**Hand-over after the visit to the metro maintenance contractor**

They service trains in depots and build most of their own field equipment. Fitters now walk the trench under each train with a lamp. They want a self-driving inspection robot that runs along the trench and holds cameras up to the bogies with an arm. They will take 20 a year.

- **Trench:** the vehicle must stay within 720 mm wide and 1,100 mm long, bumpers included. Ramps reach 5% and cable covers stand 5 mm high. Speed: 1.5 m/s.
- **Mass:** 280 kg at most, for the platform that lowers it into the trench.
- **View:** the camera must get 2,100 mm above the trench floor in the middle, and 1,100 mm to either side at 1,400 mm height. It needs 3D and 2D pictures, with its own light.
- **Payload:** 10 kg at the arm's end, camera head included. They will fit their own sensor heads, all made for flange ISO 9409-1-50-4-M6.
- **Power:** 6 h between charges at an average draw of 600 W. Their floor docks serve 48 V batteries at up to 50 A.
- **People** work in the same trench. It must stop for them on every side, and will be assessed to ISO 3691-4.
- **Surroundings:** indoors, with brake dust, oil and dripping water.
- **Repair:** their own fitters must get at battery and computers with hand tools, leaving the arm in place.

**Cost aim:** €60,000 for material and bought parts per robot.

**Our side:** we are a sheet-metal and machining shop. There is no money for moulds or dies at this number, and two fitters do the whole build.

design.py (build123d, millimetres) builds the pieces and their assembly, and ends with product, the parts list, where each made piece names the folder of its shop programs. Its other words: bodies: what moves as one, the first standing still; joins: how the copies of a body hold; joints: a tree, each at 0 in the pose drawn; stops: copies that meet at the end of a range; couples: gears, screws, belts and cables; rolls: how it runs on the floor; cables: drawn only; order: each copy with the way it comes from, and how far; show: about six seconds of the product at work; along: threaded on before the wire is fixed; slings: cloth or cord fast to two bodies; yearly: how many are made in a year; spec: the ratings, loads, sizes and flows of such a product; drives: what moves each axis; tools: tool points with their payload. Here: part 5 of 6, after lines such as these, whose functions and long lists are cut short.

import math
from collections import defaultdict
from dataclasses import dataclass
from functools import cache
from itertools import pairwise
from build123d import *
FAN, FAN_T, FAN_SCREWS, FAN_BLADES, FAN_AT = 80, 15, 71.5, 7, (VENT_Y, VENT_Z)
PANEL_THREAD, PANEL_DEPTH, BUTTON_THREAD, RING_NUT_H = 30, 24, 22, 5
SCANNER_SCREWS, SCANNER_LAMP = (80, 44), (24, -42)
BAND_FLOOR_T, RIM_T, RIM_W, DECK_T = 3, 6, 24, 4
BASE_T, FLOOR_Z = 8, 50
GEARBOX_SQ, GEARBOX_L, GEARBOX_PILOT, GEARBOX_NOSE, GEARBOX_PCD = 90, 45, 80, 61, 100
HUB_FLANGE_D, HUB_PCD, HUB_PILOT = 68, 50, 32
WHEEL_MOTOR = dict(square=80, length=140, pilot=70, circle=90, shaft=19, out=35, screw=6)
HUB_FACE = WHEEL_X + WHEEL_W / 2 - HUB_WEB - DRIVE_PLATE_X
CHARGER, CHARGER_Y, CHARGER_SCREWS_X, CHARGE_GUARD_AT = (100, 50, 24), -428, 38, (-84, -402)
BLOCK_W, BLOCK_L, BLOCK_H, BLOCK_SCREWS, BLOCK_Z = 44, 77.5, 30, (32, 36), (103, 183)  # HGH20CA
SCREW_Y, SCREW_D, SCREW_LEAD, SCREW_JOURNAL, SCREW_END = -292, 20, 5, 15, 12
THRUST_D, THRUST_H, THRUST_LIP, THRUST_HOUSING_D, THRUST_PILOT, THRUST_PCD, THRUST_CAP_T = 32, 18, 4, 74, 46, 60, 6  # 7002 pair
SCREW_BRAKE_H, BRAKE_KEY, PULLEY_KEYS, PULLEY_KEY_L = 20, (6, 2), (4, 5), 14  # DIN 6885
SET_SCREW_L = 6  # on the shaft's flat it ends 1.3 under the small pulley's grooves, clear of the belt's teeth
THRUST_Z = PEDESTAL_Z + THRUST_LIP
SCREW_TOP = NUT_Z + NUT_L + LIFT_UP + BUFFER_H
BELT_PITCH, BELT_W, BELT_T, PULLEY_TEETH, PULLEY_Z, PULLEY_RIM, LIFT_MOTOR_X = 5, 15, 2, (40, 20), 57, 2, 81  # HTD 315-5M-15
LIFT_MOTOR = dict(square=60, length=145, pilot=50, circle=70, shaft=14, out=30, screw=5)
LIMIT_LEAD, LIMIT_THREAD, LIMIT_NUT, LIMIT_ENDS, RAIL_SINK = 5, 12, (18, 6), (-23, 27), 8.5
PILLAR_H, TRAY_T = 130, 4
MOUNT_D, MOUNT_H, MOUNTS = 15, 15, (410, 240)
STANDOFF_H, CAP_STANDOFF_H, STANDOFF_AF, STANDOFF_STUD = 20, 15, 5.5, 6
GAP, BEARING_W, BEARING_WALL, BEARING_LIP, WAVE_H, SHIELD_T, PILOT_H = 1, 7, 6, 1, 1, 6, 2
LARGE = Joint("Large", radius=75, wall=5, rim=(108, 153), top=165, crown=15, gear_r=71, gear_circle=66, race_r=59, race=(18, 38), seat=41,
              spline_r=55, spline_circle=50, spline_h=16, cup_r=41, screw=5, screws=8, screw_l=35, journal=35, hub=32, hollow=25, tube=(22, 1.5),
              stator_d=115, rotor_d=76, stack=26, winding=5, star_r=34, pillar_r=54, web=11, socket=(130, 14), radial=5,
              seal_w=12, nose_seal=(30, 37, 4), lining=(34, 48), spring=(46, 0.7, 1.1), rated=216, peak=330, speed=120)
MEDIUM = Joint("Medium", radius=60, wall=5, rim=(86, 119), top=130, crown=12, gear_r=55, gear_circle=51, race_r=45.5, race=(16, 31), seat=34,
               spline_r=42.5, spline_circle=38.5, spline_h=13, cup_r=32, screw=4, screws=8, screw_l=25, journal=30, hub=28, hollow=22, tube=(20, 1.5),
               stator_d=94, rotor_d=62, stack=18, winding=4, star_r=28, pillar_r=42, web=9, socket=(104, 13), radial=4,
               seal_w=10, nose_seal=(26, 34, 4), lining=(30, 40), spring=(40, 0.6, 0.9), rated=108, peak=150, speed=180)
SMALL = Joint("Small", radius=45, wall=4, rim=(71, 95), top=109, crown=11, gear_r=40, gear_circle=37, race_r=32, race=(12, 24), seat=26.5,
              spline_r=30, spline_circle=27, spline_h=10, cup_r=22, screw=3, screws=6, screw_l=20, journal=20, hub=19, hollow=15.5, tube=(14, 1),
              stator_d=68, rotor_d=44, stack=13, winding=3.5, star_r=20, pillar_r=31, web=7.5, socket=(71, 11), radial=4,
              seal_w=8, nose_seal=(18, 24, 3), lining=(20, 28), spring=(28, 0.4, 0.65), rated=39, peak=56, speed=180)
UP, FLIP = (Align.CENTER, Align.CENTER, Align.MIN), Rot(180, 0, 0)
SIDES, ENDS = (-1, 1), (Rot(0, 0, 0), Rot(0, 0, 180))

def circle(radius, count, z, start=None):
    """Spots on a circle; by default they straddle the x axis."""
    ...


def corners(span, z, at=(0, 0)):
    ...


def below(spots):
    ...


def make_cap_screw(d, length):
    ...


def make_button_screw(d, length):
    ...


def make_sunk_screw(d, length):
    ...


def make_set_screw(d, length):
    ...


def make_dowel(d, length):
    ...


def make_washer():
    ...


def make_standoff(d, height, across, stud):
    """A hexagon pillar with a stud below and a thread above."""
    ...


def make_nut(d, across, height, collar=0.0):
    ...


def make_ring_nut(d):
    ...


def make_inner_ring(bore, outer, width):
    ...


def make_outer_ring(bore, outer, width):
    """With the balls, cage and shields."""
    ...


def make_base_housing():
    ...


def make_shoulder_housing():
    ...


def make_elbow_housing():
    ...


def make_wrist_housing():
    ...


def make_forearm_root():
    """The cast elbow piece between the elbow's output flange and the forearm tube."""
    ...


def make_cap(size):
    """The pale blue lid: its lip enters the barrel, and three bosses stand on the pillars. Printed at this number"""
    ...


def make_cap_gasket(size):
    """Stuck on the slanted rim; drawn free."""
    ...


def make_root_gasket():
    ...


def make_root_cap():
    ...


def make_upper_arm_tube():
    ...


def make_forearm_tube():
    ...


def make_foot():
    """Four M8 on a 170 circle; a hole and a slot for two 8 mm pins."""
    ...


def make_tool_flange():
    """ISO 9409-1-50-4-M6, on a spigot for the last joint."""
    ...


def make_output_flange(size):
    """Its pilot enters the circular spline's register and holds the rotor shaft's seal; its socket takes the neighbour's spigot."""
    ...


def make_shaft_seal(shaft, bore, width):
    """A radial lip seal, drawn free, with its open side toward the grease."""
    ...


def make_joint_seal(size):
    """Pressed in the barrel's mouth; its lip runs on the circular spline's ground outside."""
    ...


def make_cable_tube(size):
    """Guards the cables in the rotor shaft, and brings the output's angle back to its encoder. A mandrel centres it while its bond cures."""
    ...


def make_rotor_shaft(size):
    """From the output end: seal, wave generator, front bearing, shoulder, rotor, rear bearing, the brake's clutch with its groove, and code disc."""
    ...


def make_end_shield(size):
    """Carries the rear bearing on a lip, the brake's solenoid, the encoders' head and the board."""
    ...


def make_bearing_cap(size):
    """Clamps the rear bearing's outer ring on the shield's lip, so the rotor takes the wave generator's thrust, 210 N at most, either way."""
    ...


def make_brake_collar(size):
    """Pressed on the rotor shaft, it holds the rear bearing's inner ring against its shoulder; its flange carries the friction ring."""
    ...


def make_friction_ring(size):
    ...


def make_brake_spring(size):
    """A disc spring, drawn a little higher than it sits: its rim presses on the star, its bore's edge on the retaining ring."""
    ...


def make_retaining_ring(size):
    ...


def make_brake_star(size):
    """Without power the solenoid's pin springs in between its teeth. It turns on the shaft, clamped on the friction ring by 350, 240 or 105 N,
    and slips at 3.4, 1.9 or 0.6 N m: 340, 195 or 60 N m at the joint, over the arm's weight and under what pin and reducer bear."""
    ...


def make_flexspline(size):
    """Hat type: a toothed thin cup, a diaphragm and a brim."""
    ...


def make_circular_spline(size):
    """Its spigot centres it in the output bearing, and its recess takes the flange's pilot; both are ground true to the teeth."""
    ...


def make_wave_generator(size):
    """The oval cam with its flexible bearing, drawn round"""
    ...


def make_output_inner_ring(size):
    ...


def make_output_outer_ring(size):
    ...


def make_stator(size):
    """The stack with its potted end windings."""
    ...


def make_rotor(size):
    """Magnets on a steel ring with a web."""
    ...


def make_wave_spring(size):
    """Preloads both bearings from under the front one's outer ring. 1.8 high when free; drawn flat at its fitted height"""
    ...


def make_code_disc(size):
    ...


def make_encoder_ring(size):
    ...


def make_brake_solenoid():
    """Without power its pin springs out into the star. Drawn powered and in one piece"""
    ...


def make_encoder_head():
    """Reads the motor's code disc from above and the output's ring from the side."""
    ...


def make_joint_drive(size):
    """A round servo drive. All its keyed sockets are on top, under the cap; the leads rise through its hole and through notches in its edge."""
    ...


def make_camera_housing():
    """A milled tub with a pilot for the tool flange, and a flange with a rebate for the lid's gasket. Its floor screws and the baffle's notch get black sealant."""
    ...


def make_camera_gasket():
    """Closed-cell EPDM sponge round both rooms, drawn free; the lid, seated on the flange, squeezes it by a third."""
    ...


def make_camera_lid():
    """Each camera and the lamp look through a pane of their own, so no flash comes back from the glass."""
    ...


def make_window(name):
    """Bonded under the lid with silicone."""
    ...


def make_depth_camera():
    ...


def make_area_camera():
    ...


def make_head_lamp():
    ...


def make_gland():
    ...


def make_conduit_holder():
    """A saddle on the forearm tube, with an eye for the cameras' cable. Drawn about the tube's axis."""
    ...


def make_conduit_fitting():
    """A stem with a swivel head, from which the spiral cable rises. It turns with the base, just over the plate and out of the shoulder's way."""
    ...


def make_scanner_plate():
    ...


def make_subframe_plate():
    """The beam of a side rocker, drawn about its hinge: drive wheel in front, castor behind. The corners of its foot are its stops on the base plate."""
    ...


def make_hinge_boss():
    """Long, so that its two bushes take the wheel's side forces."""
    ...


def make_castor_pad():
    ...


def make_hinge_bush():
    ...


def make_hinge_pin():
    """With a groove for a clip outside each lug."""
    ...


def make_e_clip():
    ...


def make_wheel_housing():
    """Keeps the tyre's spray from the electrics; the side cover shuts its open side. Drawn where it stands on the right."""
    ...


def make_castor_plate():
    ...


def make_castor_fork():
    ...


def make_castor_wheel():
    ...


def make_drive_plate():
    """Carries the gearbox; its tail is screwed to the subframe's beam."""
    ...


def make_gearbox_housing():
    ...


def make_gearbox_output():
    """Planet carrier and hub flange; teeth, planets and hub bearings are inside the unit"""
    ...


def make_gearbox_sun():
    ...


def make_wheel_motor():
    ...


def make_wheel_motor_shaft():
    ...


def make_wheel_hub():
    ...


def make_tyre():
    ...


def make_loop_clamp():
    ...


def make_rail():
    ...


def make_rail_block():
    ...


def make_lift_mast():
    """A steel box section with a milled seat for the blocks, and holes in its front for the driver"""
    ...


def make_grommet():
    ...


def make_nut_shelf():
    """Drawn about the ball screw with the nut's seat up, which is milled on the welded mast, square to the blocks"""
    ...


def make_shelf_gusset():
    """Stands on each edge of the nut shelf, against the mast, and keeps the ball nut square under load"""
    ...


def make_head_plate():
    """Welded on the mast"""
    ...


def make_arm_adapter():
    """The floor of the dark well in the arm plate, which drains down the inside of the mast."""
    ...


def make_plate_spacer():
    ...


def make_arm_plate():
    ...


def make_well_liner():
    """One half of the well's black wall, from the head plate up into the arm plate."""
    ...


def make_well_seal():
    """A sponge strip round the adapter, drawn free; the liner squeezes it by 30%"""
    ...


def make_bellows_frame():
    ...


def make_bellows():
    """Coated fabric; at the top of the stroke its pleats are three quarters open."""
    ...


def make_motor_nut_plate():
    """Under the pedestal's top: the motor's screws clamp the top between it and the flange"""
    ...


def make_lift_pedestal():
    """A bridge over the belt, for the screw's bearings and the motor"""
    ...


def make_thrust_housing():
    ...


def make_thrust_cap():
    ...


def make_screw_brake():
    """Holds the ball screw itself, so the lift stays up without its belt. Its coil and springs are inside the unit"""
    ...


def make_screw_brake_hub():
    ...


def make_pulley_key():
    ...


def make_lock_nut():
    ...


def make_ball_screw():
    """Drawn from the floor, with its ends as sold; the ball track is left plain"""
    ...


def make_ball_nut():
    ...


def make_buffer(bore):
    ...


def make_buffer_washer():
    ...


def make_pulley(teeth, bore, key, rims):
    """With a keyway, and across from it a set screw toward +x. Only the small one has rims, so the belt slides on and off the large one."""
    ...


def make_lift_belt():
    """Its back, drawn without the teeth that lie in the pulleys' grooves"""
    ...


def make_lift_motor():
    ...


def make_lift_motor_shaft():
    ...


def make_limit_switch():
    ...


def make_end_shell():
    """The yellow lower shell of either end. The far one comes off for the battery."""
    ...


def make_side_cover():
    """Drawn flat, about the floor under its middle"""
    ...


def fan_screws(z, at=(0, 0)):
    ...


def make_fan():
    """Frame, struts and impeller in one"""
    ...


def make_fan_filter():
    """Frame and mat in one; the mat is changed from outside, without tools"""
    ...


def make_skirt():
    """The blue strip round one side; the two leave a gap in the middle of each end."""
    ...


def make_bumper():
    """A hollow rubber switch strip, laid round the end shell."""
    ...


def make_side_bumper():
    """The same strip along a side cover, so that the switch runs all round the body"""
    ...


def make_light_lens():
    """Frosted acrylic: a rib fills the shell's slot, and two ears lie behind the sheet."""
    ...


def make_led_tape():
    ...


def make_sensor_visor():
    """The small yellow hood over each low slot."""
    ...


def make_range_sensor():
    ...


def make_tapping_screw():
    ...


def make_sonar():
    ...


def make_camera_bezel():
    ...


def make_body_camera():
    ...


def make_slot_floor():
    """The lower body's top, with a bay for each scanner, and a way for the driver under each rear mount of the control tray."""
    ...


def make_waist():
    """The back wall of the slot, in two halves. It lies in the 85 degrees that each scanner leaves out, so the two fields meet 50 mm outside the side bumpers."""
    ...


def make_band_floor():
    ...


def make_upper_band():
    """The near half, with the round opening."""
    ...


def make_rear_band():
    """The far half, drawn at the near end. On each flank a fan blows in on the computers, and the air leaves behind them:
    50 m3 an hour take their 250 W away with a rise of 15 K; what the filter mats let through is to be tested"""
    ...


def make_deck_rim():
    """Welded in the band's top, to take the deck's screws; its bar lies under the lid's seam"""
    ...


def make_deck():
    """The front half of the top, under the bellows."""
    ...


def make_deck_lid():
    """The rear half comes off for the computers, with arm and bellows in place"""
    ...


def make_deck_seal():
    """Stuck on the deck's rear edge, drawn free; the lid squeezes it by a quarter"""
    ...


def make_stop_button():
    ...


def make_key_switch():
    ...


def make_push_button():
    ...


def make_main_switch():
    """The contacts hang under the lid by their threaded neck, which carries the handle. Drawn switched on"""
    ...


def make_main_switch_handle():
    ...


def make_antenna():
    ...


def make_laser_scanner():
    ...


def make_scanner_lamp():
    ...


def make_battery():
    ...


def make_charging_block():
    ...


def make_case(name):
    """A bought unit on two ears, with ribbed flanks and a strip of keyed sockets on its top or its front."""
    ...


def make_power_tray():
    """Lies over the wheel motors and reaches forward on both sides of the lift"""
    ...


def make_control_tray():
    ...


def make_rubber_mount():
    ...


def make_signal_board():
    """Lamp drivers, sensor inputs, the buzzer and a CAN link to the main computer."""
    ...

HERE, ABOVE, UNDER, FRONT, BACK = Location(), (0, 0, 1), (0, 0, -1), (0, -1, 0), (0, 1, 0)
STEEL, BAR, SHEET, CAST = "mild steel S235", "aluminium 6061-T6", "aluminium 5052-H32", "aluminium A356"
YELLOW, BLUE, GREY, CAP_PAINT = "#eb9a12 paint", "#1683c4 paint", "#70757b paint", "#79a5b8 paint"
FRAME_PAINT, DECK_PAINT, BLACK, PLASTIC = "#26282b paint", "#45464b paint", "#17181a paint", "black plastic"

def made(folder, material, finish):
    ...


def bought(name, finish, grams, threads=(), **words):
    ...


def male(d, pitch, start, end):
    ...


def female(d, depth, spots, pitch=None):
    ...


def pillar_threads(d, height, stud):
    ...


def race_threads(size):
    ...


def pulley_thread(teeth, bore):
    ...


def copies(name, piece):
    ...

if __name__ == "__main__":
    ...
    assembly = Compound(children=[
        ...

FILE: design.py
        *copies("Scanner plate", make_scanner_plate()),  # Scanner plate
        *copies("Subframe plate", make_subframe_plate()),  # Subframe plate
        *copies("Hinge boss", make_hinge_boss()),  # Hinge boss
        *copies("Castor pad", make_castor_pad()),  # Castor pad
        *copies("Hinge bush", make_hinge_bush()),  # Hinge bush
        *copies("Hinge pin", make_hinge_pin()),  # Hinge pin
        *copies("E-clip", make_e_clip()),  # E-clip
        *copies("Castor plate", make_castor_plate()),  # Castor plate
        *copies("Castor fork", make_castor_fork()),  # Castor fork
        *copies("Castor wheel", make_castor_wheel()),  # Castor wheel
        *copies("Lift rail", make_rail()),  # Lift rail
        *copies("Limit switch", make_limit_switch()),  # Limit switch
        *copies("Thin nut M12", make_nut(LIMIT_THREAD, *LIMIT_NUT)),  # Thin nut M12
        *copies("Lift pedestal", make_lift_pedestal()),  # Lift pedestal
        *copies("Thrust housing", make_thrust_housing()),  # Thrust housing
        *copies("Thrust bearing outer ring", make_outer_ring(SCREW_JOURNAL, THRUST_D, THRUST_H)),  # Thrust bearing outer ring
        *copies("Thrust bearing inner ring", make_inner_ring(SCREW_JOURNAL, THRUST_D, THRUST_H)),  # Thrust bearing inner ring
        *copies("Thrust cap", make_thrust_cap()),  # Thrust cap
        *copies("Screw brake", make_screw_brake()),  # Screw brake
        *copies("Screw brake hub", make_screw_brake_hub()),  # Screw brake hub
        *copies("Lower buffer", make_buffer(SCREW_D + 2)),  # Lower buffer
        *copies("Ball screw", make_ball_screw()),  # Ball screw
        *copies("Ball nut", make_ball_nut()),  # Ball nut
        *copies("Lock nut", make_lock_nut()),  # Lock nut
        *copies("Pulley key", make_pulley_key()),  # Pulley key
        *copies("Upper buffer", make_buffer(SCREW_END)),  # Upper buffer
        *copies("Buffer washer", make_buffer_washer()),  # Buffer washer
        *copies("Lift motor", make_lift_motor()),  # Lift motor
        *copies("Lift motor shaft", make_lift_motor_shaft()),  # Lift motor shaft
        *copies("Motor nut plate", make_motor_nut_plate()),  # Motor nut plate
        *copies("Screw pulley", make_pulley(PULLEY_TEETH[0], SCREW_END, PULLEY_KEYS[0], False)),  # Screw pulley
        *copies("Motor pulley", make_pulley(PULLEY_TEETH[1], LIFT_MOTOR["shaft"], PULLEY_KEYS[1], True)),  # Motor pulley
        *copies("Lift belt", make_lift_belt()),  # Lift belt
        *copies("Lift mast", make_lift_mast()),  # Lift mast
        *copies("Head plate", make_head_plate()),  # Head plate
        *copies("Nut shelf", make_nut_shelf()),  # Nut shelf
        *copies("Shelf gusset", make_shelf_gusset()),  # Shelf gusset
        *copies("Grommet", make_grommet()),  # Grommet
        *copies("Lift rail block", make_rail_block()),  # Lift rail block
        *copies("Nylon-insert nut M6", make_nut(6, 10, 5.2, 1.8)),  # Nylon-insert nut M6
        *copies("Loop clamp", make_loop_clamp()),  # Loop clamp
        *copies("Tray pillar", make_standoff(6, PILLAR_H, 13, BASE_T)),  # Tray pillar
        *copies("Power tray", make_power_tray()),  # Power tray
        *copies("Servo drive", make_case("Servo drive")),  # Servo drive
        *copies("Converter", make_case("Converter")),  # Converter
        *copies("Contactor", make_case("Contactor")),  # Contactor
        *copies("Bus block", make_case("Bus block")),  # Bus block
        *copies("Main fuse", make_case("Main fuse")),  # Main fuse
        *copies("Breaker", make_case("Breaker")),  # Breaker
        *copies("Safety relay", make_case("Safety relay")),  # Safety relay
        *copies("Converter fuse", make_case("Converter fuse")),  # Converter fuse
        *copies("Precharge relay", make_case("Precharge relay")),  # Precharge relay
        *copies("Charge fuse", make_case("Charge fuse")),  # Charge fuse
        *copies("Standoff", make_standoff(3, STANDOFF_H, STANDOFF_AF, STANDOFF_STUD)),  # Standoff
        *copies("Signal board", make_signal_board()),  # Signal board
        *copies("Drive plate", make_drive_plate()),  # Drive plate
        *copies("Wheel gearbox", make_gearbox_housing()),  # Wheel gearbox
        *copies("Wheel gearbox output", make_gearbox_output()),  # Wheel gearbox output
        *copies("Wheel gearbox sun", make_gearbox_sun()),  # Wheel gearbox sun
        *copies("Wheel motor", make_wheel_motor()),  # Wheel motor
        *copies("Wheel motor shaft", make_wheel_motor_shaft()),  # Wheel motor shaft
        *copies("Wheel housing", make_wheel_housing()),  # Wheel housing
        *copies("Wheel hub", make_wheel_hub()),  # Wheel hub
        *copies("Tyre", make_tyre()),  # Tyre
        *copies("Charging block", make_charging_block()),  # Charging block
        *copies("Charge guard", make_case("Charge guard")),  # Charge guard
        *copies("Laser scanner", make_laser_scanner()),  # Laser scanner
        *copies("Laser scanner lamp", make_scanner_lamp()),  # Laser scanner lamp
        *copies("Battery", make_battery()),  # Battery
        *copies("Skirt", make_skirt()),  # Skirt
        *copies("End shell", make_end_shell()),  # End shell
        *copies("Bumper", make_bumper()),  # Bumper
        *copies("Light lens", make_light_lens()),  # Light lens
        *copies("LED tape", make_led_tape()),  # LED tape
        *copies("Sensor visor", make_sensor_visor()),  # Sensor visor
        *copies("Range sensor", make_range_sensor()),  # Range sensor
        *copies("Tapping screw", make_tapping_screw()),  # Tapping screw
        *copies("Sonar", make_sonar()),  # Sonar
        *copies("Ring nut M30", make_ring_nut(PANEL_THREAD)),  # Ring nut M30
        *copies("Side cover", make_side_cover()),  # Side cover
        *copies("Side bumper", make_side_bumper()),  # Side bumper
        *copies("Fan", make_fan()),  # Fan
        *copies("Fan filter", make_fan_filter()),  # Fan filter
        *copies("Band floor", make_band_floor()),  # Band floor
        *copies("Waist", make_waist()),  # Waist
        *copies("Slot floor", make_slot_floor()),  # Slot floor
        *copies("Upper band", make_upper_band()),  # Upper band
        *copies("Rear band", make_rear_band()),  # Rear band
        *copies("Deck rim", make_deck_rim()),  # Deck rim
        *copies("Rubber mount", make_rubber_mount()),  # Rubber mount
        *copies("Camera bezel", make_camera_bezel()),  # Camera bezel
        *copies("Body camera", make_body_camera()),  # Body camera
        *copies("Control tray", make_control_tray()),  # Control tray
        *copies("Arm controller", make_case("Arm controller")),  # Arm controller
        *copies("Image computer", make_case("Image computer")),  # Image computer
        *copies("Main computer", make_case("Main computer")),  # Main computer
        *copies("Router", make_case("Router")),  # Router
        *copies("Deck", make_deck()),  # Deck
        *copies("Deck seal", make_deck_seal()),  # Deck seal
        *copies("Bellows frame", make_bellows_frame()),  # Bellows frame
        *copies("Bellows", make_bellows()),  # Bellows
        *copies("Deck lid", make_deck_lid()),  # Deck lid
        *copies("Emergency stop button", make_stop_button()),  # Emergency stop button
        *copies("Ring nut M22", make_ring_nut(BUTTON_THREAD)),  # Ring nut M22
        *copies("Antenna", make_antenna()),  # Antenna
        *copies("Key switch", make_key_switch()),  # Key switch
        *copies("Reset button", make_push_button()),  # Reset button
        *copies("Brake release switch", make_key_switch()),  # Brake release switch
        *copies("Main switch", make_main_switch()),  # Main switch
        *copies("Main switch handle", make_main_switch_handle()),  # Main switch handle
        *copies("Plate spacer", make_plate_spacer()),  # Plate spacer
        *copies("Arm plate", make_arm_plate()),  # Arm plate
        *copies("Well liner", make_well_liner()),  # Well liner
        *copies("Conduit fitting", make_conduit_fitting()),  # Conduit fitting
        *copies("Base housing", make_base_housing()),  # Base housing
        *copies("Large stator", make_stator(LARGE)),  # Large stator
        *copies("Large rotor shaft", make_rotor_shaft(LARGE)),  # Large rotor shaft
        *copies("Large rotor", make_rotor(LARGE)),  # Large rotor
        *copies("Large ball bearing inner ring", make_inner_ring(LARGE.journal, LARGE.journal + 2 * BEARING_WALL, BEARING_W)),  # Large ball bearing inner ring
        *copies("Large ball bearing outer ring", make_outer_ring(LARGE.journal, LARGE.journal + 2 * BEARING_WALL, BEARING_W)),  # Large ball bearing outer ring
        *copies("Large wave spring", make_wave_spring(LARGE)),  # Large wave spring
        *copies("Large end shield", make_end_shield(LARGE)),  # Large end shield
        *copies("Large bearing cap", make_bearing_cap(LARGE)),  # Large bearing cap
        *copies("Large brake collar", make_brake_collar(LARGE)),  # Large brake collar
        *copies("Large friction ring", make_friction_ring(LARGE)),  # Large friction ring
        *copies("Large brake star", make_brake_star(LARGE)),  # Large brake star
        *copies("Large brake spring", make_brake_spring(LARGE)),  # Large brake spring
        *copies("Large retaining ring", make_retaining_ring(LARGE)),  # Large retaining ring
        *copies("Large code disc", make_code_disc(LARGE)),  # Large code disc
        *copies("Large flexspline", make_flexspline(LARGE)),  # Large flexspline
        *copies("Large wave generator", make_wave_generator(LARGE)),  # Large wave generator
        *copies("Large output bearing outer ring", make_output_outer_ring(LARGE)),  # Large output bearing outer ring
        *copies("Large output bearing inner ring", make_output_inner_ring(LARGE)),  # Large output bearing inner ring
        *copies("Large circular spline", make_circular_spline(LARGE)),  # Large circular spline
        *copies("Large output flange", make_output_flange(LARGE)),  # Large output flange
        *copies("Large cable tube", make_cable_tube(LARGE)),  # Large cable tube
        *copies("Large seal", make_joint_seal(LARGE)),  # Large seal
        *copies("Large rotor seal", make_shaft_seal(*LARGE.nose_seal)),  # Large rotor seal
        *copies("Large encoder ring", make_encoder_ring(LARGE)),  # Large encoder ring
        *copies("Brake solenoid", make_brake_solenoid()),  # Brake solenoid
        *copies("Encoder head", make_encoder_head()),  # Encoder head
        *copies("Large joint drive", make_joint_drive(LARGE)),  # Large joint drive
        *copies("Cap standoff", make_standoff(3, CAP_STANDOFF_H, STANDOFF_AF, STANDOFF_STUD)),  # Cap standoff
        *copies("Large cap gasket", make_cap_gasket(LARGE)),  # Large cap gasket
        *copies("Large cap", make_cap(LARGE)),  # Large cap
        *copies("Shoulder housing", make_shoulder_housing()),  # Shoulder housing
        *copies("Upper arm tube", make_upper_arm_tube()),  # Upper arm tube
        *copies("Elbow housing", make_elbow_housing()),  # Elbow housing
        *copies("Medium stator", make_stator(MEDIUM)),  # Medium stator
        *copies("Medium rotor shaft", make_rotor_shaft(MEDIUM)),  # Medium rotor shaft
        *copies("Medium rotor", make_rotor(MEDIUM)),  # Medium rotor
        *copies("Medium ball bearing inner ring", make_inner_ring(MEDIUM.journal, MEDIUM.journal + 2 * BEARING_WALL, BEARING_W)),  # Medium ball bearing inner ring
        *copies("Medium ball bearing outer ring", make_outer_ring(MEDIUM.journal, MEDIUM.journal + 2 * BEARING_WALL, BEARING_W)),  # Medium ball bearing outer ring
        *copies("Medium wave spring", make_wave_spring(MEDIUM)),  # Medium wave spring
        *copies("Medium end shield", make_end_shield(MEDIUM)),  # Medium end shield
        *copies("Medium bearing cap", make_bearing_cap(MEDIUM)),  # Medium bearing cap
        *copies("Medium brake collar", make_brake_collar(MEDIUM)),  # Medium brake collar
        *copies("Medium friction ring", make_friction_ring(MEDIUM)),  # Medium friction ring
        *copies("Medium brake star", make_brake_star(MEDIUM)),  # Medium brake star
        *copies("Medium brake spring", make_brake_spring(MEDIUM)),  # Medium brake spring
        *copies("Medium retaining ring", make_retaining_ring(MEDIUM)),  # Medium retaining ring
        *copies("Medium code disc", make_code_disc(MEDIUM)),  # Medium code disc
        *copies("Medium flexspline", make_flexspline(MEDIUM)),  # Medium flexspline
        *copies("Medium wave generator", make_wave_generator(MEDIUM)),  # Medium wave generator
        *copies("Medium output bearing outer ring", make_output_outer_ring(MEDIUM)),  # Medium output bearing outer ring
        *copies("Medium output bearing inner ring", make_output_inner_ring(MEDIUM)),  # Medium output bearing inner ring
        *copies("Medium circular spline", make_circular_spline(MEDIUM)),  # Medium circular spline
        *copies("Medium output flange", make_output_flange(MEDIUM)),  # Medium output flange
        *copies("Medium cable tube", make_cable_tube(MEDIUM)),  # Medium cable tube
        *copies("Medium seal", make_joint_seal(MEDIUM)),  # Medium seal
        *copies("Medium rotor seal", make_shaft_seal(*MEDIUM.nose_seal)),  # Medium rotor seal
        *copies("Medium encoder ring", make_encoder_ring(MEDIUM)),  # Medium encoder ring
        *copies("Medium joint drive", make_joint_drive(MEDIUM)),  # Medium joint drive
        *copies("Medium cap gasket", make_cap_gasket(MEDIUM)),  # Medium cap gasket
        *copies("Medium cap", make_cap(MEDIUM)),  # Medium cap
        *copies("Forearm root", make_forearm_root()),  # Forearm root
        *copies("Root cap gasket", make_root_gasket()),  # Root cap gasket
        *copies("Root cap", make_root_cap()),  # Root cap
        *copies("Forearm tube", make_forearm_tube()),  # Forearm tube
        *copies("Conduit holder", make_conduit_holder()),  # Conduit holder
        *copies("Wrist housing", make_wrist_housing()),  # Wrist housing
        *copies("Small stator", make_stator(SMALL)),  # Small stator
        *copies("Small rotor shaft", make_rotor_shaft(SMALL)),  # Small rotor shaft
        *copies("Small rotor", make_rotor(SMALL)),  # Small rotor
        *copies("Small ball bearing inner ring", make_inner_ring(SMALL.journal, SMALL.journal + 2 * BEARING_WALL, BEARING_W)),  # Small ball bearing inner ring
        *copies("Small ball bearing outer ring", make_outer_ring(SMALL.journal, SMALL.journal + 2 * BEARING_WALL, BEARING_W)),  # Small ball bearing outer ring
        *copies("Small wave spring", make_wave_spring(SMALL)),  # Small wave spring
        *copies("Small end shield", make_end_shield(SMALL)),  # Small end shield
        *copies("Small bearing cap", make_bearing_cap(SMALL)),  # Small bearing cap
        *copies("Small brake collar", make_brake_collar(SMALL)),  # Small brake collar
        *copies("Small friction ring", make_friction_ring(SMALL)),  # Small friction ring
        *copies("Small brake star", make_brake_star(SMALL)),  # Small brake star
        *copies("Small brake spring", make_brake_spring(SMALL)),  # Small brake spring
        *copies("Small retaining ring", make_retaining_ring(SMALL)),  # Small retaining ring
        *copies("Small code disc", make_code_disc(SMALL)),  # Small code disc
        *copies("Small flexspline", make_flexspline(SMALL)),  # Small flexspline
        *copies("Small wave generator", make_wave_generator(SMALL)),  # Small wave generator
        *copies("Small output bearing outer ring", make_output_outer_ring(SMALL)),  # Small output bearing outer ring

        *copies("Small output bearing inner ring", make_output_inner_ring(SMALL)),  # Small output bearing inner ring
        *copies("Small circular spline", make_circular_spline(SMALL)),  # Small circular spline
        *copies("Small output flange", make_output_flange(SMALL)),  # Small output flange
        *copies("Small cable tube", make_cable_tube(SMALL)),  # Small cable tube
        *copies("Small seal", make_joint_seal(SMALL)),  # Small seal
        *copies("Small rotor seal", make_shaft_seal(*SMALL.nose_seal)),  # Small rotor seal
        *copies("Small encoder ring", make_encoder_ring(SMALL)),  # Small encoder ring
        *copies("Small joint drive", make_joint_drive(SMALL)),  # Small joint drive
        *copies("Small cap gasket", make_cap_gasket(SMALL)),  # Small cap gasket
        *copies("Small cap", make_cap(SMALL)),  # Small cap
        *copies("Tool flange", make_tool_flange()),  # Tool flange
        *copies("Camera housing", make_camera_housing()),  # Camera housing
        *copies("Depth camera", make_depth_camera()),  # Depth camera
        *copies("Area camera", make_area_camera()),  # Area camera
        *copies("Head lamp", make_head_lamp()),  # Head lamp
        *copies("Cable gland", make_gland()),  # Cable gland
        *copies("Camera gasket", make_camera_gasket()),  # Camera gasket
        *copies("Camera lid", make_camera_lid()),  # Camera lid
        *copies("Camera window", make_window("Camera window")),  # Camera window
        *copies("Area camera window", make_window("Area camera window")),  # Area camera window
        *copies("Lamp window", make_window("Lamp window")),  # Lamp window
        *copies("Arm adapter", make_arm_adapter()),  # Arm adapter
        *copies("Well seal", make_well_seal()),  # Well seal
        *copies("Foot", make_foot()),  # Foot
        *copies("Button screw M4x6", make_button_screw(4, 6)),  # Button screw M4x6
        *copies("Button screw M4x8", make_button_screw(4, 8)),  # Button screw M4x8
        *copies("Button screw M4x10", make_button_screw(4, 10)),  # Button screw M4x10
        *copies("Button screw M5x8", make_button_screw(5, 8)),  # Button screw M5x8
        *copies("Button screw M6x12", make_button_screw(6, 12)),  # Button screw M6x12
        *copies("Cap screw M3x8", make_cap_screw(3, 8)),  # Cap screw M3x8
        *copies("Cap screw M3x12", make_cap_screw(3, 12)),  # Cap screw M3x12
        *copies("Cap screw M3x16", make_cap_screw(3, 16)),  # Cap screw M3x16
        *copies("Cap screw M3x20", make_cap_screw(3, 20)),  # Cap screw M3x20
        *copies("Cap screw M4x25", make_cap_screw(4, 25)),  # Cap screw M4x25
        *copies("Cap screw M5x10", make_cap_screw(5, 10)),  # Cap screw M5x10
        *copies("Cap screw M5x16", make_cap_screw(5, 16)),  # Cap screw M5x16
        *copies("Cap screw M5x25", make_cap_screw(5, 25)),  # Cap screw M5x25
        *copies("Cap screw M5x35", make_cap_screw(5, 35)),  # Cap screw M5x35
        *copies("Cap screw M5x50", make_cap_screw(5, 50)),  # Cap screw M5x50
        *copies("Cap screw M6x10", make_cap_screw(6, 10)),  # Cap screw M6x10
        *copies("Cap screw M6x12", make_cap_screw(6, 12)),  # Cap screw M6x12
        *copies("Cap screw M6x16", make_cap_screw(6, 16)),  # Cap screw M6x16
        *copies("Cap screw M6x20", make_cap_screw(6, 20)),  # Cap screw M6x20
        *copies("Cap screw M6x25", make_cap_screw(6, 25)),  # Cap screw M6x25
        *copies("Cap screw M6x30", make_cap_screw(6, 30)),  # Cap screw M6x30
        *copies("Cap screw M6x50", make_cap_screw(6, 50)),  # Cap screw M6x50
        *copies("Cap screw M8x20", make_cap_screw(8, 20)),  # Cap screw M8x20
        *copies("Cap screw M8x25", make_cap_screw(8, 25)),  # Cap screw M8x25
        *copies("Countersunk screw M4x10", make_sunk_screw(4, 10)),  # Countersunk screw M4x10
        *copies("Countersunk screw M4x12", make_sunk_screw(4, 12)),  # Countersunk screw M4x12
        *copies("Countersunk screw M4x16", make_sunk_screw(4, 16)),  # Countersunk screw M4x16
        *copies("Countersunk screw M4x20", make_sunk_screw(4, 20)),  # Countersunk screw M4x20
        *copies("Countersunk screw M5x12", make_sunk_screw(5, 12)),  # Countersunk screw M5x12
        *copies("Countersunk screw M5x16", make_sunk_screw(5, 16)),  # Countersunk screw M5x16
        *copies("Countersunk screw M6x60", make_sunk_screw(6, 60)),  # Countersunk screw M6x60
        *copies("Dowel 6x16", make_dowel(6, 16)),  # Dowel 6x16
        *copies("Dowel 8x20", make_dowel(8, 20)),  # Dowel 8x20
        *copies("Washer M8", make_washer()),  # Washer M8
        *copies("Set screw M5x6", make_set_screw(5, SET_SCREW_L)),  # Set screw M5x6
    ])

product = {
    "name": "Train undercarriage inspection robot",
    "yearly": 20,
    "pieces": {
        "Base plate": made("base_plate", STEEL, FRAME_PAINT),
        "Keel": made("keel", STEEL, FRAME_PAINT),
        "Frame lug": made("frame_lug", STEEL, FRAME_PAINT),
        "Castor box": made("castor_box", STEEL, FRAME_PAINT),
        "Bumper bar": made("bumper_bar", STEEL, FRAME_PAINT),
        "Battery bridge": made("battery_bridge", STEEL, FRAME_PAINT),
        "Battery stop": made("battery_stop", STEEL, FRAME_PAINT),
        "Lift tower": made("lift_tower", STEEL, FRAME_PAINT),
        "Tower foot": made("tower_foot", STEEL, FRAME_PAINT),
        "Tower rib": made("tower_rib", STEEL, FRAME_PAINT),
        "Side frame": made("side_frame", STEEL, FRAME_PAINT),
        "Cross beam": made("cross_beam", STEEL, FRAME_PAINT),
        "Tower brace": made("tower_brace", STEEL, FRAME_PAINT),
        "Beam plate": made("beam_plate", STEEL, FRAME_PAINT),
        "Scanner plate": made("scanner_plate", STEEL, FRAME_PAINT),
        "Subframe plate": made("subframe_plate", STEEL, FRAME_PAINT),
        "Hinge boss": made("hinge_boss", STEEL, FRAME_PAINT),
        "Castor pad": made("castor_pad", STEEL, FRAME_PAINT),
        "Hinge bush": made("hinge_bush", "phosphor bronze", "phosphor bronze"),
        "Hinge pin": made("hinge_pin", "steel C45", "zinc steel"),
        "E-clip": {"bought": "DIN6799 12"},
        "Castor plate": bought("swivel castor 75 x 32, polyurethane, 150 kg", "zinc steel", 480),
        "Castor fork": bought("swivel castor 75 x 32, polyurethane, 150 kg", "zinc steel", 450),
        "Castor wheel": bought("swivel castor 75 x 32, polyurethane, 150 kg", "#303030 plastic", 260),
        "Lift rail": bought("profile rail HGR20 x 560", "steel", 1240),
        "Limit switch": bought("inductive limit switch M12x1, 24 V, 4 mm range", "nickel", 25, male(LIMIT_THREAD, 1, *reversed(LIMIT_ENDS))),
        "Thin nut M12": {"bought": "ISO4035 M12x1"},
        "Lift pedestal": made("lift_pedestal", BAR, "aluminium"),
        "Thrust housing": made("thrust_housing", BAR, "aluminium"),
        "Thrust bearing outer ring": bought("paired angular contact bearing 7002 DB, 15 x 32 x 18", "steel", 42),
        "Thrust bearing inner ring": bought("paired angular contact bearing 7002 DB, 15 x 32 x 18", "steel", 20),
        "Thrust cap": made("thrust_cap", BAR, "aluminium"),
        "Screw brake": bought("spring-applied holding brake 24 V 8 W, 2 N m, keyed bore 20", "zinc steel", 380),
        "Screw brake hub": bought("spring-applied holding brake 24 V 8 W, 2 N m, keyed bore 20", "steel", 60),
        "Lower buffer": bought("rubber buffer ring 34 x 22 x 12", "black rubber", 8, material="rubber NBR"),
        "Ball screw": bought("ball screw SFU2005-3, 20 x 5, with machined ends", "steel", 1150, male(SCREW_JOURNAL, 1, THRUST_Z, THRUST_Z - 11) + female(6, 14, [Pos(0, 0, SCREW_TOP)])),
        "Ball nut": bought("ball screw SFU2005-3, 20 x 5, with machined ends", "steel", 300),
        "Lock nut": bought("self-locking bearing nut M15x1", "blackened steel", 17, female(SCREW_JOURNAL, 8, [HERE], 1)),
        "Pulley key": bought("parallel key DIN 6885 B 4 x 4 x 14", "steel", 2),
        "Upper buffer": bought("rubber buffer ring 34 x 12 x 12", "black rubber", 11, material="rubber NBR"),
        "Buffer washer": made("buffer_washer", STEEL, "zinc steel"),
        "Lift motor": bought("servo motor 60 flange, 48 V 400 W 1.27 N m, with 1.5 N m brake and absolute encoder", BLACK, 1450),
        "Lift motor shaft": bought("servo motor 60 flange, 48 V 400 W 1.27 N m, with 1.5 N m brake and absolute encoder", "steel", 400),
        "Motor nut plate": made("motor_nut_plate", STEEL, "zinc steel"),
        "Screw pulley": bought("toothed pulley HTD 5M, 40 teeth, plain, with keyway", "aluminium", 150, pulley_thread(PULLEY_TEETH[0], SCREW_END)),
        "Motor pulley": bought("toothed pulley HTD 5M, 20 teeth, with rims and keyway", "aluminium", 32, pulley_thread(PULLEY_TEETH[1], LIFT_MOTOR["shaft"])),
        "Lift belt": bought("toothed belt HTD 315-5M-15", "black rubber", 18, material="rubber CR"),
        "Lift mast": made("lift_mast", STEEL, FRAME_PAINT),
        "Head plate": made("head_plate", STEEL, FRAME_PAINT),
        "Nut shelf": made("nut_shelf", STEEL, FRAME_PAINT),
        "Shelf gusset": made("shelf_gusset", STEEL, FRAME_PAINT),
        "Grommet": bought("rubber grommet 17 for a 24 hole in 5 mm", "black rubber", 3, material="rubber EPDM"),
        "Lift rail block": bought("profile rail block HGH20CA", "steel", 300, female(5, 7, corners(BLOCK_SCREWS, BLOCK_H))),
        "Nylon-insert nut M6": {"bought": "ISO7040 M6"},
        "Loop clamp": bought("strain relief bracket for 20 mm conduit", PLASTIC, 12),
        "Tray pillar": bought("male-female hexagon spacer M6 x 130", "aluminium", 52, pillar_threads(6, PILLAR_H, BASE_T)),
        "Power tray": made("power_tray", SHEET, "aluminium"),
        "Servo drive": bought("servo drive 48 V 15 A, 45 A peak, with 24 V logic supply, safe torque off and brake output", BLACK, 650),
        "Converter": bought("DC converter 48 V to 24 V, 480 W, with ten fused outputs", "aluminium", 900),
        "Contactor": bought("DC contactor 48 V 100 A, coil 24 V with suppressor, mirror contact", PLASTIC, 450),
        "Bus block": bought("distribution block 2 poles, 100 A, with four 25 A fuses", "grey plastic", 200),
        "Main fuse": bought("fuse 100 A in its holder", PLASTIC, 150),
        "Breaker": bought("DC circuit breaker 80 A, 2 poles", "white plastic", 300),
        "Safety relay": bought("two-channel safety relay 24 V, ten inputs, monitored reset, instant and delayed outputs", "yellow plastic", 350),
        "Converter fuse": bought("fuse 16 A in its holder", PLASTIC, 70),
        "Precharge relay": bought("precharge controller 48 V with 10 ohm 50 W resistor, voltage monitor, time-out and 24 V output for the contactor's coil", "aluminium", 160),
        "Charge fuse": bought("fuse 63 A in its holder", PLASTIC, 110),
        "Standoff": bought("male-female hexagon spacer M3 x 20", "brass", 3, pillar_threads(3, STANDOFF_H, STANDOFF_STUD)),
        "Signal board": made("signal_board", "FR4", "green plastic"),
        "Drive plate": made("drive_plate", BAR, "aluminium"),
        "Wheel gearbox": bought("planetary gearbox 90 frame, 25:1, with sealed hub bearings and keyed input", "aluminium", 2200, female(6, 14, circle(GEARBOX_PCD / 2, 4, 0) + below(circle(WHEEL_MOTOR["circle"] / 2, 4, -GEARBOX_L)))),
        "Wheel gearbox output": bought("planetary gearbox 90 frame, 25:1, with sealed hub bearings and keyed input", "steel", 1400, female(6, HUB_FACE - GEARBOX_NOSE - 0.1, circle(HUB_PCD / 2, 6, HUB_FACE))),
        "Wheel gearbox sun": bought("planetary gearbox 90 frame, 25:1, with sealed hub bearings and keyed input", "steel", 130),
        "Wheel motor": bought("servo motor 80 flange, 48 V 500 W 1.6 N m, with 3 N m brake and encoder", BLACK, 2400),
        "Wheel motor shaft": bought("servo motor 80 flange, 48 V 500 W 1.6 N m, with 3 N m brake and encoder", "steel", 700),
        "Wheel housing": made("wheel_housing", "PA12", PLASTIC),
        "Wheel hub": made("wheel_hub", BAR, "aluminium"),
        "Tyre": bought("polyurethane tyre 200 x 50 x 170, bonded to the hub", "#303030 rubber", 900),
        "Charging block": bought("charging contact block 60 V 50 A", PLASTIC, 170, female(5, 10, [Pos(side * CHARGER_SCREWS_X, 0, 0) for side in SIDES])),
        "Charge guard": bought("charge guard 60 V 50 A: blocking diode and 63 A fuse", "aluminium", 260),
        "Laser scanner": bought("safety laser scanner 275 deg, 24 V 4 W", PLASTIC, 670, female(4, 8, below(corners(SCANNER_SCREWS, 0)))),
        "Laser scanner lamp": bought("safety laser scanner 275 deg, 24 V 4 W", "#8dffb0 plastic", 1),
        "Battery": bought("lithium iron phosphate battery 48 V 80 Ah, with protection board and thermistor", "#2a3f66 paint", 39000),
        "Skirt": made("skirt", SHEET, BLUE),
        "End shell": made("end_shell", SHEET, YELLOW),
        "Bumper": bought("rubber safety edge 22 x 20 with switch strip, self-adhesive", "black rubber", 380, material="rubber EPDM"),
        "Light lens": made("light_lens", "acrylic", "#d8fbff plastic"),
        "LED tape": bought("LED light tape 24 V 1.5 W", "white plastic", 5),
        "Sensor visor": made("sensor_visor", "PA12", YELLOW),
        "Range sensor": bought("infrared range sensor 24 V", PLASTIC, 40),
        "Tapping screw": {"bought": "TAPPING 2.9x9.5"},
        "Sonar": bought("ultrasonic sensor M30, 24 V", "#d9d4c8 plastic", 70, male(PANEL_THREAD, 1.5, 0, -PANEL_DEPTH)),
        "Ring nut M30": bought("panel nut M30x1.5", "nickel", 16, female(PANEL_THREAD, RING_NUT_H, [Pos(0, 0, RING_NUT_H)], 1.5)),
        "Side cover": made("side_cover", SHEET, YELLOW),
        "Side bumper": bought("rubber safety edge 22 x 20 x 399 with switch strip, self-adhesive", "black rubber", 150, material="rubber EPDM"),
        "Fan": bought("axial fan 80 x 15, 24 V 2 W, with tapped frame", PLASTIC, 70, female(4, FAN_T, fan_screws(0))),
        "Fan filter": bought("fan filter 80, frame with clip-in washable mat", PLASTIC, 20),
        "Band floor": made("band_floor", SHEET, YELLOW),
        "Waist": made("waist", SHEET, YELLOW),
        "Slot floor": made("slot_floor", SHEET, YELLOW),
        "Upper band": made("upper_band", SHEET, YELLOW),
        "Rear band": made("rear_band", SHEET, YELLOW),
        "Deck rim": made("deck_rim", SHEET, YELLOW),
        "Rubber mount": bought("vibration mount 15 x 15, M4 both ends", "black rubber", 8, female(4, 6, [Pos(0, 0, MOUNT_H), FLIP])),
        "Camera bezel": made("camera_bezel", BAR, "aluminium"),
        "Body camera": bought("panel camera M30, Ethernet powered", PLASTIC, 80, male(PANEL_THREAD, 1.5, 0, -PANEL_DEPTH)),
        "Control tray": made("control_tray", SHEET, "aluminium"),
        "Arm controller": bought("arm controller 48 V, with 24 V logic supply and safety inputs", "grey paint", 4500),
        "Image computer": bought("fanless image computer 24 V 90 W, with two Ethernet camera ports and a 24 V 2 A camera supply", BLACK, 2600),
        "Main computer": bought("fanless vehicle computer 24 V 25 W", BLACK, 1100),
        "Router": bought("radio router and Ethernet switch 24 V 8 W, with two powered ports", "grey paint", 350),
        "Deck": made("deck", SHEET, DECK_PAINT),
        "Deck seal": bought("sponge rubber strip 4 x 4, self-adhesive, cut to length", "black rubber", 3, material="foam"),
        "Bellows frame": made("bellows_frame", SHEET, BLACK),
        "Bellows": bought("pleated bellows 345 x 380, coated fabric, 400 stroke", "#0c0c0e rubber", 450, material="fabric"),
        "Deck lid": made("deck_lid", SHEET, DECK_PAINT),
        "Emergency stop button": bought("emergency stop button 22 mm, two break contacts", "red plastic", 60, male(BUTTON_THREAD, 1, 0, -16)),
        "Ring nut M22": bought("panel nut M22x1", "nickel", 11, female(BUTTON_THREAD, RING_NUT_H, [Pos(0, 0, RING_NUT_H)], 1)),
        "Antenna": bought("puck antenna 2.4 and 5 GHz", PLASTIC, 90, male(BUTTON_THREAD, 1, 0, -16)),
        "Key switch": bought("key switch 22 mm, 24 V 3 A", "nickel", 55, male(BUTTON_THREAD, 1, 0, -16)),
        "Reset button": bought("reset push button 22 mm, 24 V 3 A", "blue plastic", 45, male(BUTTON_THREAD, 1, 0, -16)),
        "Brake release switch": bought("key switch 22 mm, 24 V 3 A", "nickel", 55, male(BUTTON_THREAD, 1, 0, -16)),
        "Main switch": bought("battery isolator 60 V 125 A, with lockable handle", PLASTIC, 190, male(BUTTON_THREAD, 1, 12, -DECK_T)),
        "Main switch handle": bought("battery isolator 60 V 125 A, with lockable handle", "red plastic", 25),
        "Plate spacer": made("plate_spacer", BAR, "aluminium"),
        "Arm plate": made("arm_plate", BAR, YELLOW),
        "Well liner": made("well_liner", SHEET, BLACK),
        "Conduit fitting": bought("swivel conduit fitting M16, long stem, with sealing face and cable clamp", PLASTIC, 40, male(16, 1.5, 0, -12)),
        "Base housing": made("base_housing", CAST, GREY),
        "Large stator": bought("frameless servo motor 115 x 26, 48 V, 5.4 N m", "copper", 1000),
        "Large rotor shaft": made("large_rotor_shaft", "alloy steel 42CrMo4", "steel"),
        "Large rotor": bought("frameless servo motor 115 x 26, 48 V, 5.4 N m", "blackened steel", 420),
        "Large ball bearing inner ring": bought("deep groove ball bearing 6807-2RS", "steel", 9),
        "Large ball bearing outer ring": bought("deep groove ball bearing 6807-2RS", "steel", 18),
        "Large wave spring": bought("wave spring washer for bearing 6807, 1.8 free, 80 N at 1.0", "spring steel", 2),
        "Large end shield": made("large_end_shield", BAR, "aluminium"),
        "Large bearing cap": made("large_bearing_cap", "stainless steel 304", "stainless steel"),
        "Large brake collar": made("large_brake_collar", "steel C45", "steel"),
        "Large friction ring": bought("friction washer 34 x 48 x 1, moulded brake lining", "#4a3b2c plastic", 2),
        "Large brake star": made("large_brake_star", "stainless steel 304", "stainless steel"),
        "Large brake spring": bought("disc spring 46 x 32.5 x 0.7, 1.8 free, 350 N at 1.1", "spring steel", 5, flexible=True),
        "Large retaining ring": bought("spiral retaining ring for shaft 32, light series", "spring steel", 1, flexible=True),
        "Large code disc": bought("incremental encoder disc 64", "stainless steel", 8),
        "Large flexspline": bought("strain wave reducer size 32, 100:1, hat type", "steel", 190),
        "Large wave generator": bought("strain wave reducer size 32, 100:1, hat type", "steel", 250),
        "Large output bearing outer ring": bought("crossed roller bearing 85 x 142 x 22", "steel", 760),
        "Large output bearing inner ring": bought("crossed roller bearing 85 x 142 x 22", "steel", 620, race_threads(LARGE)),
        "Large circular spline": bought("strain wave reducer size 32, 100:1, hat type", "steel", 430),
        "Large output flange": made("large_output_flange", BAR, GREY),
        "Large cable tube": made("large_cable_tube", BAR, "aluminium"),
        "Large seal": bought("radial shaft seal NBR 110 x 142 x 12", "black rubber", 95, material="rubber NBR"),
        "Large rotor seal": bought("radial shaft seal NBR 30 x 37 x 4", "black rubber", 3, material="rubber NBR"),
        "Large encoder ring": bought("absolute encoder magnet ring 56", PLASTIC, 10),
        "Brake solenoid": bought("spring-applied pin brake solenoid 24 V 3 W, holds 4 N m", "zinc steel", 20),
        "Encoder head": bought("dual encoder read head 5 V, with battery-free turn counter", PLASTIC, 6),
        "Large joint drive": bought("hollow servo drive board 48 V 25 A, with brake output and two encoder inputs", "green plastic", 95),
        "Cap standoff": bought("male-female hexagon spacer M3 x 15", "brass", 2, pillar_threads(3, CAP_STANDOFF_H, STANDOFF_STUD)),
        "Large cap gasket": bought("sponge rubber strip 4 x 3, self-adhesive, cut to length", "black rubber", 1, material="foam"),
        "Large cap": made("large_cap", "PA12", CAP_PAINT),
        "Shoulder housing": made("shoulder_housing", CAST, GREY),
        "Upper arm tube": made("upper_arm_tube", BAR, "aluminium"),
        "Elbow housing": made("elbow_housing", CAST, GREY),
        "Medium stator": bought("frameless servo motor 94 x 18, 48 V, 2.4 N m", "copper", 480),
        "Medium rotor shaft": made("medium_rotor_shaft", "alloy steel 42CrMo4", "steel"),
        "Medium rotor": bought("frameless servo motor 94 x 18, 48 V, 2.4 N m", "blackened steel", 190),
        "Medium ball bearing inner ring": bought("deep groove ball bearing 6806-2RS", "steel", 8),
        "Medium ball bearing outer ring": bought("deep groove ball bearing 6806-2RS", "steel", 16),
        "Medium wave spring": bought("wave spring washer for bearing 6806, 1.8 free, 70 N at 1.0", "spring steel", 2),
        "Medium end shield": made("medium_end_shield", BAR, "aluminium"),
        "Medium bearing cap": made("medium_bearing_cap", "stainless steel 304", "stainless steel"),
        "Medium brake collar": made("medium_brake_collar", "steel C45", "steel"),
        "Medium friction ring": bought("friction washer 30 x 40 x 1, moulded brake lining", "#4a3b2c plastic", 1),
        "Medium brake star": made("medium_brake_star", "stainless steel 304", "stainless steel"),
        "Medium brake spring": bought("disc spring 40 x 28.5 x 0.6, 1.5 free, 240 N at 0.9", "spring steel", 3, flexible=True),
        "Medium retaining ring": bought("spiral retaining ring for shaft 28, light series", "spring steel", 0.9, flexible=True),
        "Medium code disc": bought("incremental encoder disc 52", "stainless steel", 8),
        "Medium flexspline": bought("strain wave reducer size 25, 100:1, hat type", "steel", 85),
        "Medium wave generator": bought("strain wave reducer size 25, 100:1, hat type", "steel", 125),
        "Medium output bearing outer ring": bought("crossed roller bearing 67 x 110 x 18", "steel", 310),
        "Medium output bearing inner ring": bought("crossed roller bearing 67 x 110 x 18", "steel", 290, race_threads(MEDIUM)),
        "Medium circular spline": bought("strain wave reducer size 25, 100:1, hat type", "steel", 190),
        "Medium output flange": made("medium_output_flange", BAR, GREY),
        "Medium cable tube": made("medium_cable_tube", BAR, "aluminium"),
        "Medium seal": bought("radial shaft seal NBR 85 x 110 x 10", "black rubber", 50, material="rubber NBR"),
        "Medium rotor seal": bought("radial shaft seal NBR 26 x 34 x 4", "black rubber", 3, material="rubber NBR"),
        "Medium encoder ring": bought("absolute encoder magnet ring 44", PLASTIC, 10),
        "Medium joint drive": bought("hollow servo drive board 48 V 15 A, with brake output, two encoder inputs and a 15 A fuse in the onward line", "green plastic", 65),
        "Medium cap gasket": bought("sponge rubber strip 4 x 3, self-adhesive, cut to length", "black rubber", 1, material="foam"),
        "Medium cap": made("medium_cap", "PA12", CAP_PAINT),
        "Forearm root": made("forearm_root", CAST, GREY),
        "Root cap gasket": bought("sponge rubber strip 4 x 3, self-adhesive, cut to length", "black rubber", 1, material="foam"),
        "Root cap": made("root_cap", "PA12", CAP_PAINT),
        "Forearm tube": made("forearm_tube", BAR, "aluminium"),
        "Conduit holder": made("conduit_holder", "PA12", PLASTIC),
        "Wrist housing": made("wrist_housing", CAST, GREY),
        "Small stator": bought("frameless servo motor 68 x 13, 48 V, 0.85 N m", "copper", 175),
        "Small rotor shaft": made("small_rotor_shaft", "alloy steel 42CrMo4", "steel"),
        "Small rotor": bought("frameless servo motor 68 x 13, 48 V, 0.85 N m", "blackened steel", 75),
        "Small ball bearing inner ring": bought("deep groove ball bearing 6804-2RS", "steel", 5),
        "Small ball bearing outer ring": bought("deep groove ball bearing 6804-2RS", "steel", 13),
        "Small wave spring": bought("wave spring washer for bearing 6804, 1.8 free, 50 N at 1.0", "spring steel", 2),
        "Small end shield": made("small_end_shield", BAR, "aluminium"),
        "Small bearing cap": made("small_bearing_cap", "stainless steel 304", "stainless steel"),
        "Small brake collar": made("small_brake_collar", "steel C45", "steel"),
        "Small friction ring": bought("friction washer 20 x 28 x 1, moulded brake lining", "#4a3b2c plastic", 1),
        "Small brake star": made("small_brake_star", "stainless steel 304", "stainless steel"),
        "Small brake spring": bought("disc spring 28 x 19.5 x 0.4, 1.05 free, 105 N at 0.65", "spring steel", 1, flexible=True),
        "Small retaining ring": bought("spiral retaining ring for shaft 19, light series", "spring steel", 0.6, flexible=True),
        "Small code disc": bought("incremental encoder disc 36", "stainless steel", 8),
        "Small flexspline": bought("strain wave reducer size 17, 100:1, hat type", "steel", 32),
        "Small wave generator": bought("strain wave reducer size 17, 100:1, hat type", "steel", 45),
        "Small output bearing outer ring": bought("crossed roller bearing 47 x 80 x 14", "steel", 125),
        "Small output bearing inner ring": bought("crossed roller bearing 47 x 80 x 14", "steel", 105, race_threads(SMALL)),
        "Small circular spline": bought("strain wave reducer size 17, 100:1, hat type", "steel", 70),
        "Small output flange": made("small_output_flange", BAR, GREY),
        "Small cable tube": made("small_cable_tube", BAR, "aluminium"),
        "Small seal": bought("radial shaft seal NBR 60 x 80 x 8", "black rubber", 24, material="rubber NBR"),
        "Small rotor seal": bought("radial shaft seal NBR 18 x 24 x 3", "black rubber", 1, material="rubber NBR"),
        "Small encoder ring": bought("absolute encoder magnet ring 28", PLASTIC, 10),
        "Small joint drive": bought("hollow servo drive board 48 V 8 A, with brake output and two encoder inputs", "green plastic", 40),
        "Small cap gasket": bought("sponge rubber strip 4 x 3, self-adhesive, cut to length", "black rubber", 1, material="foam"),
        "Small cap": made("small_cap", "PA12", CAP_PAINT),
        "Tool flange": made("tool_flange", BAR, "aluminium"),
        "Camera housing": made("camera_housing", BAR, BLACK),
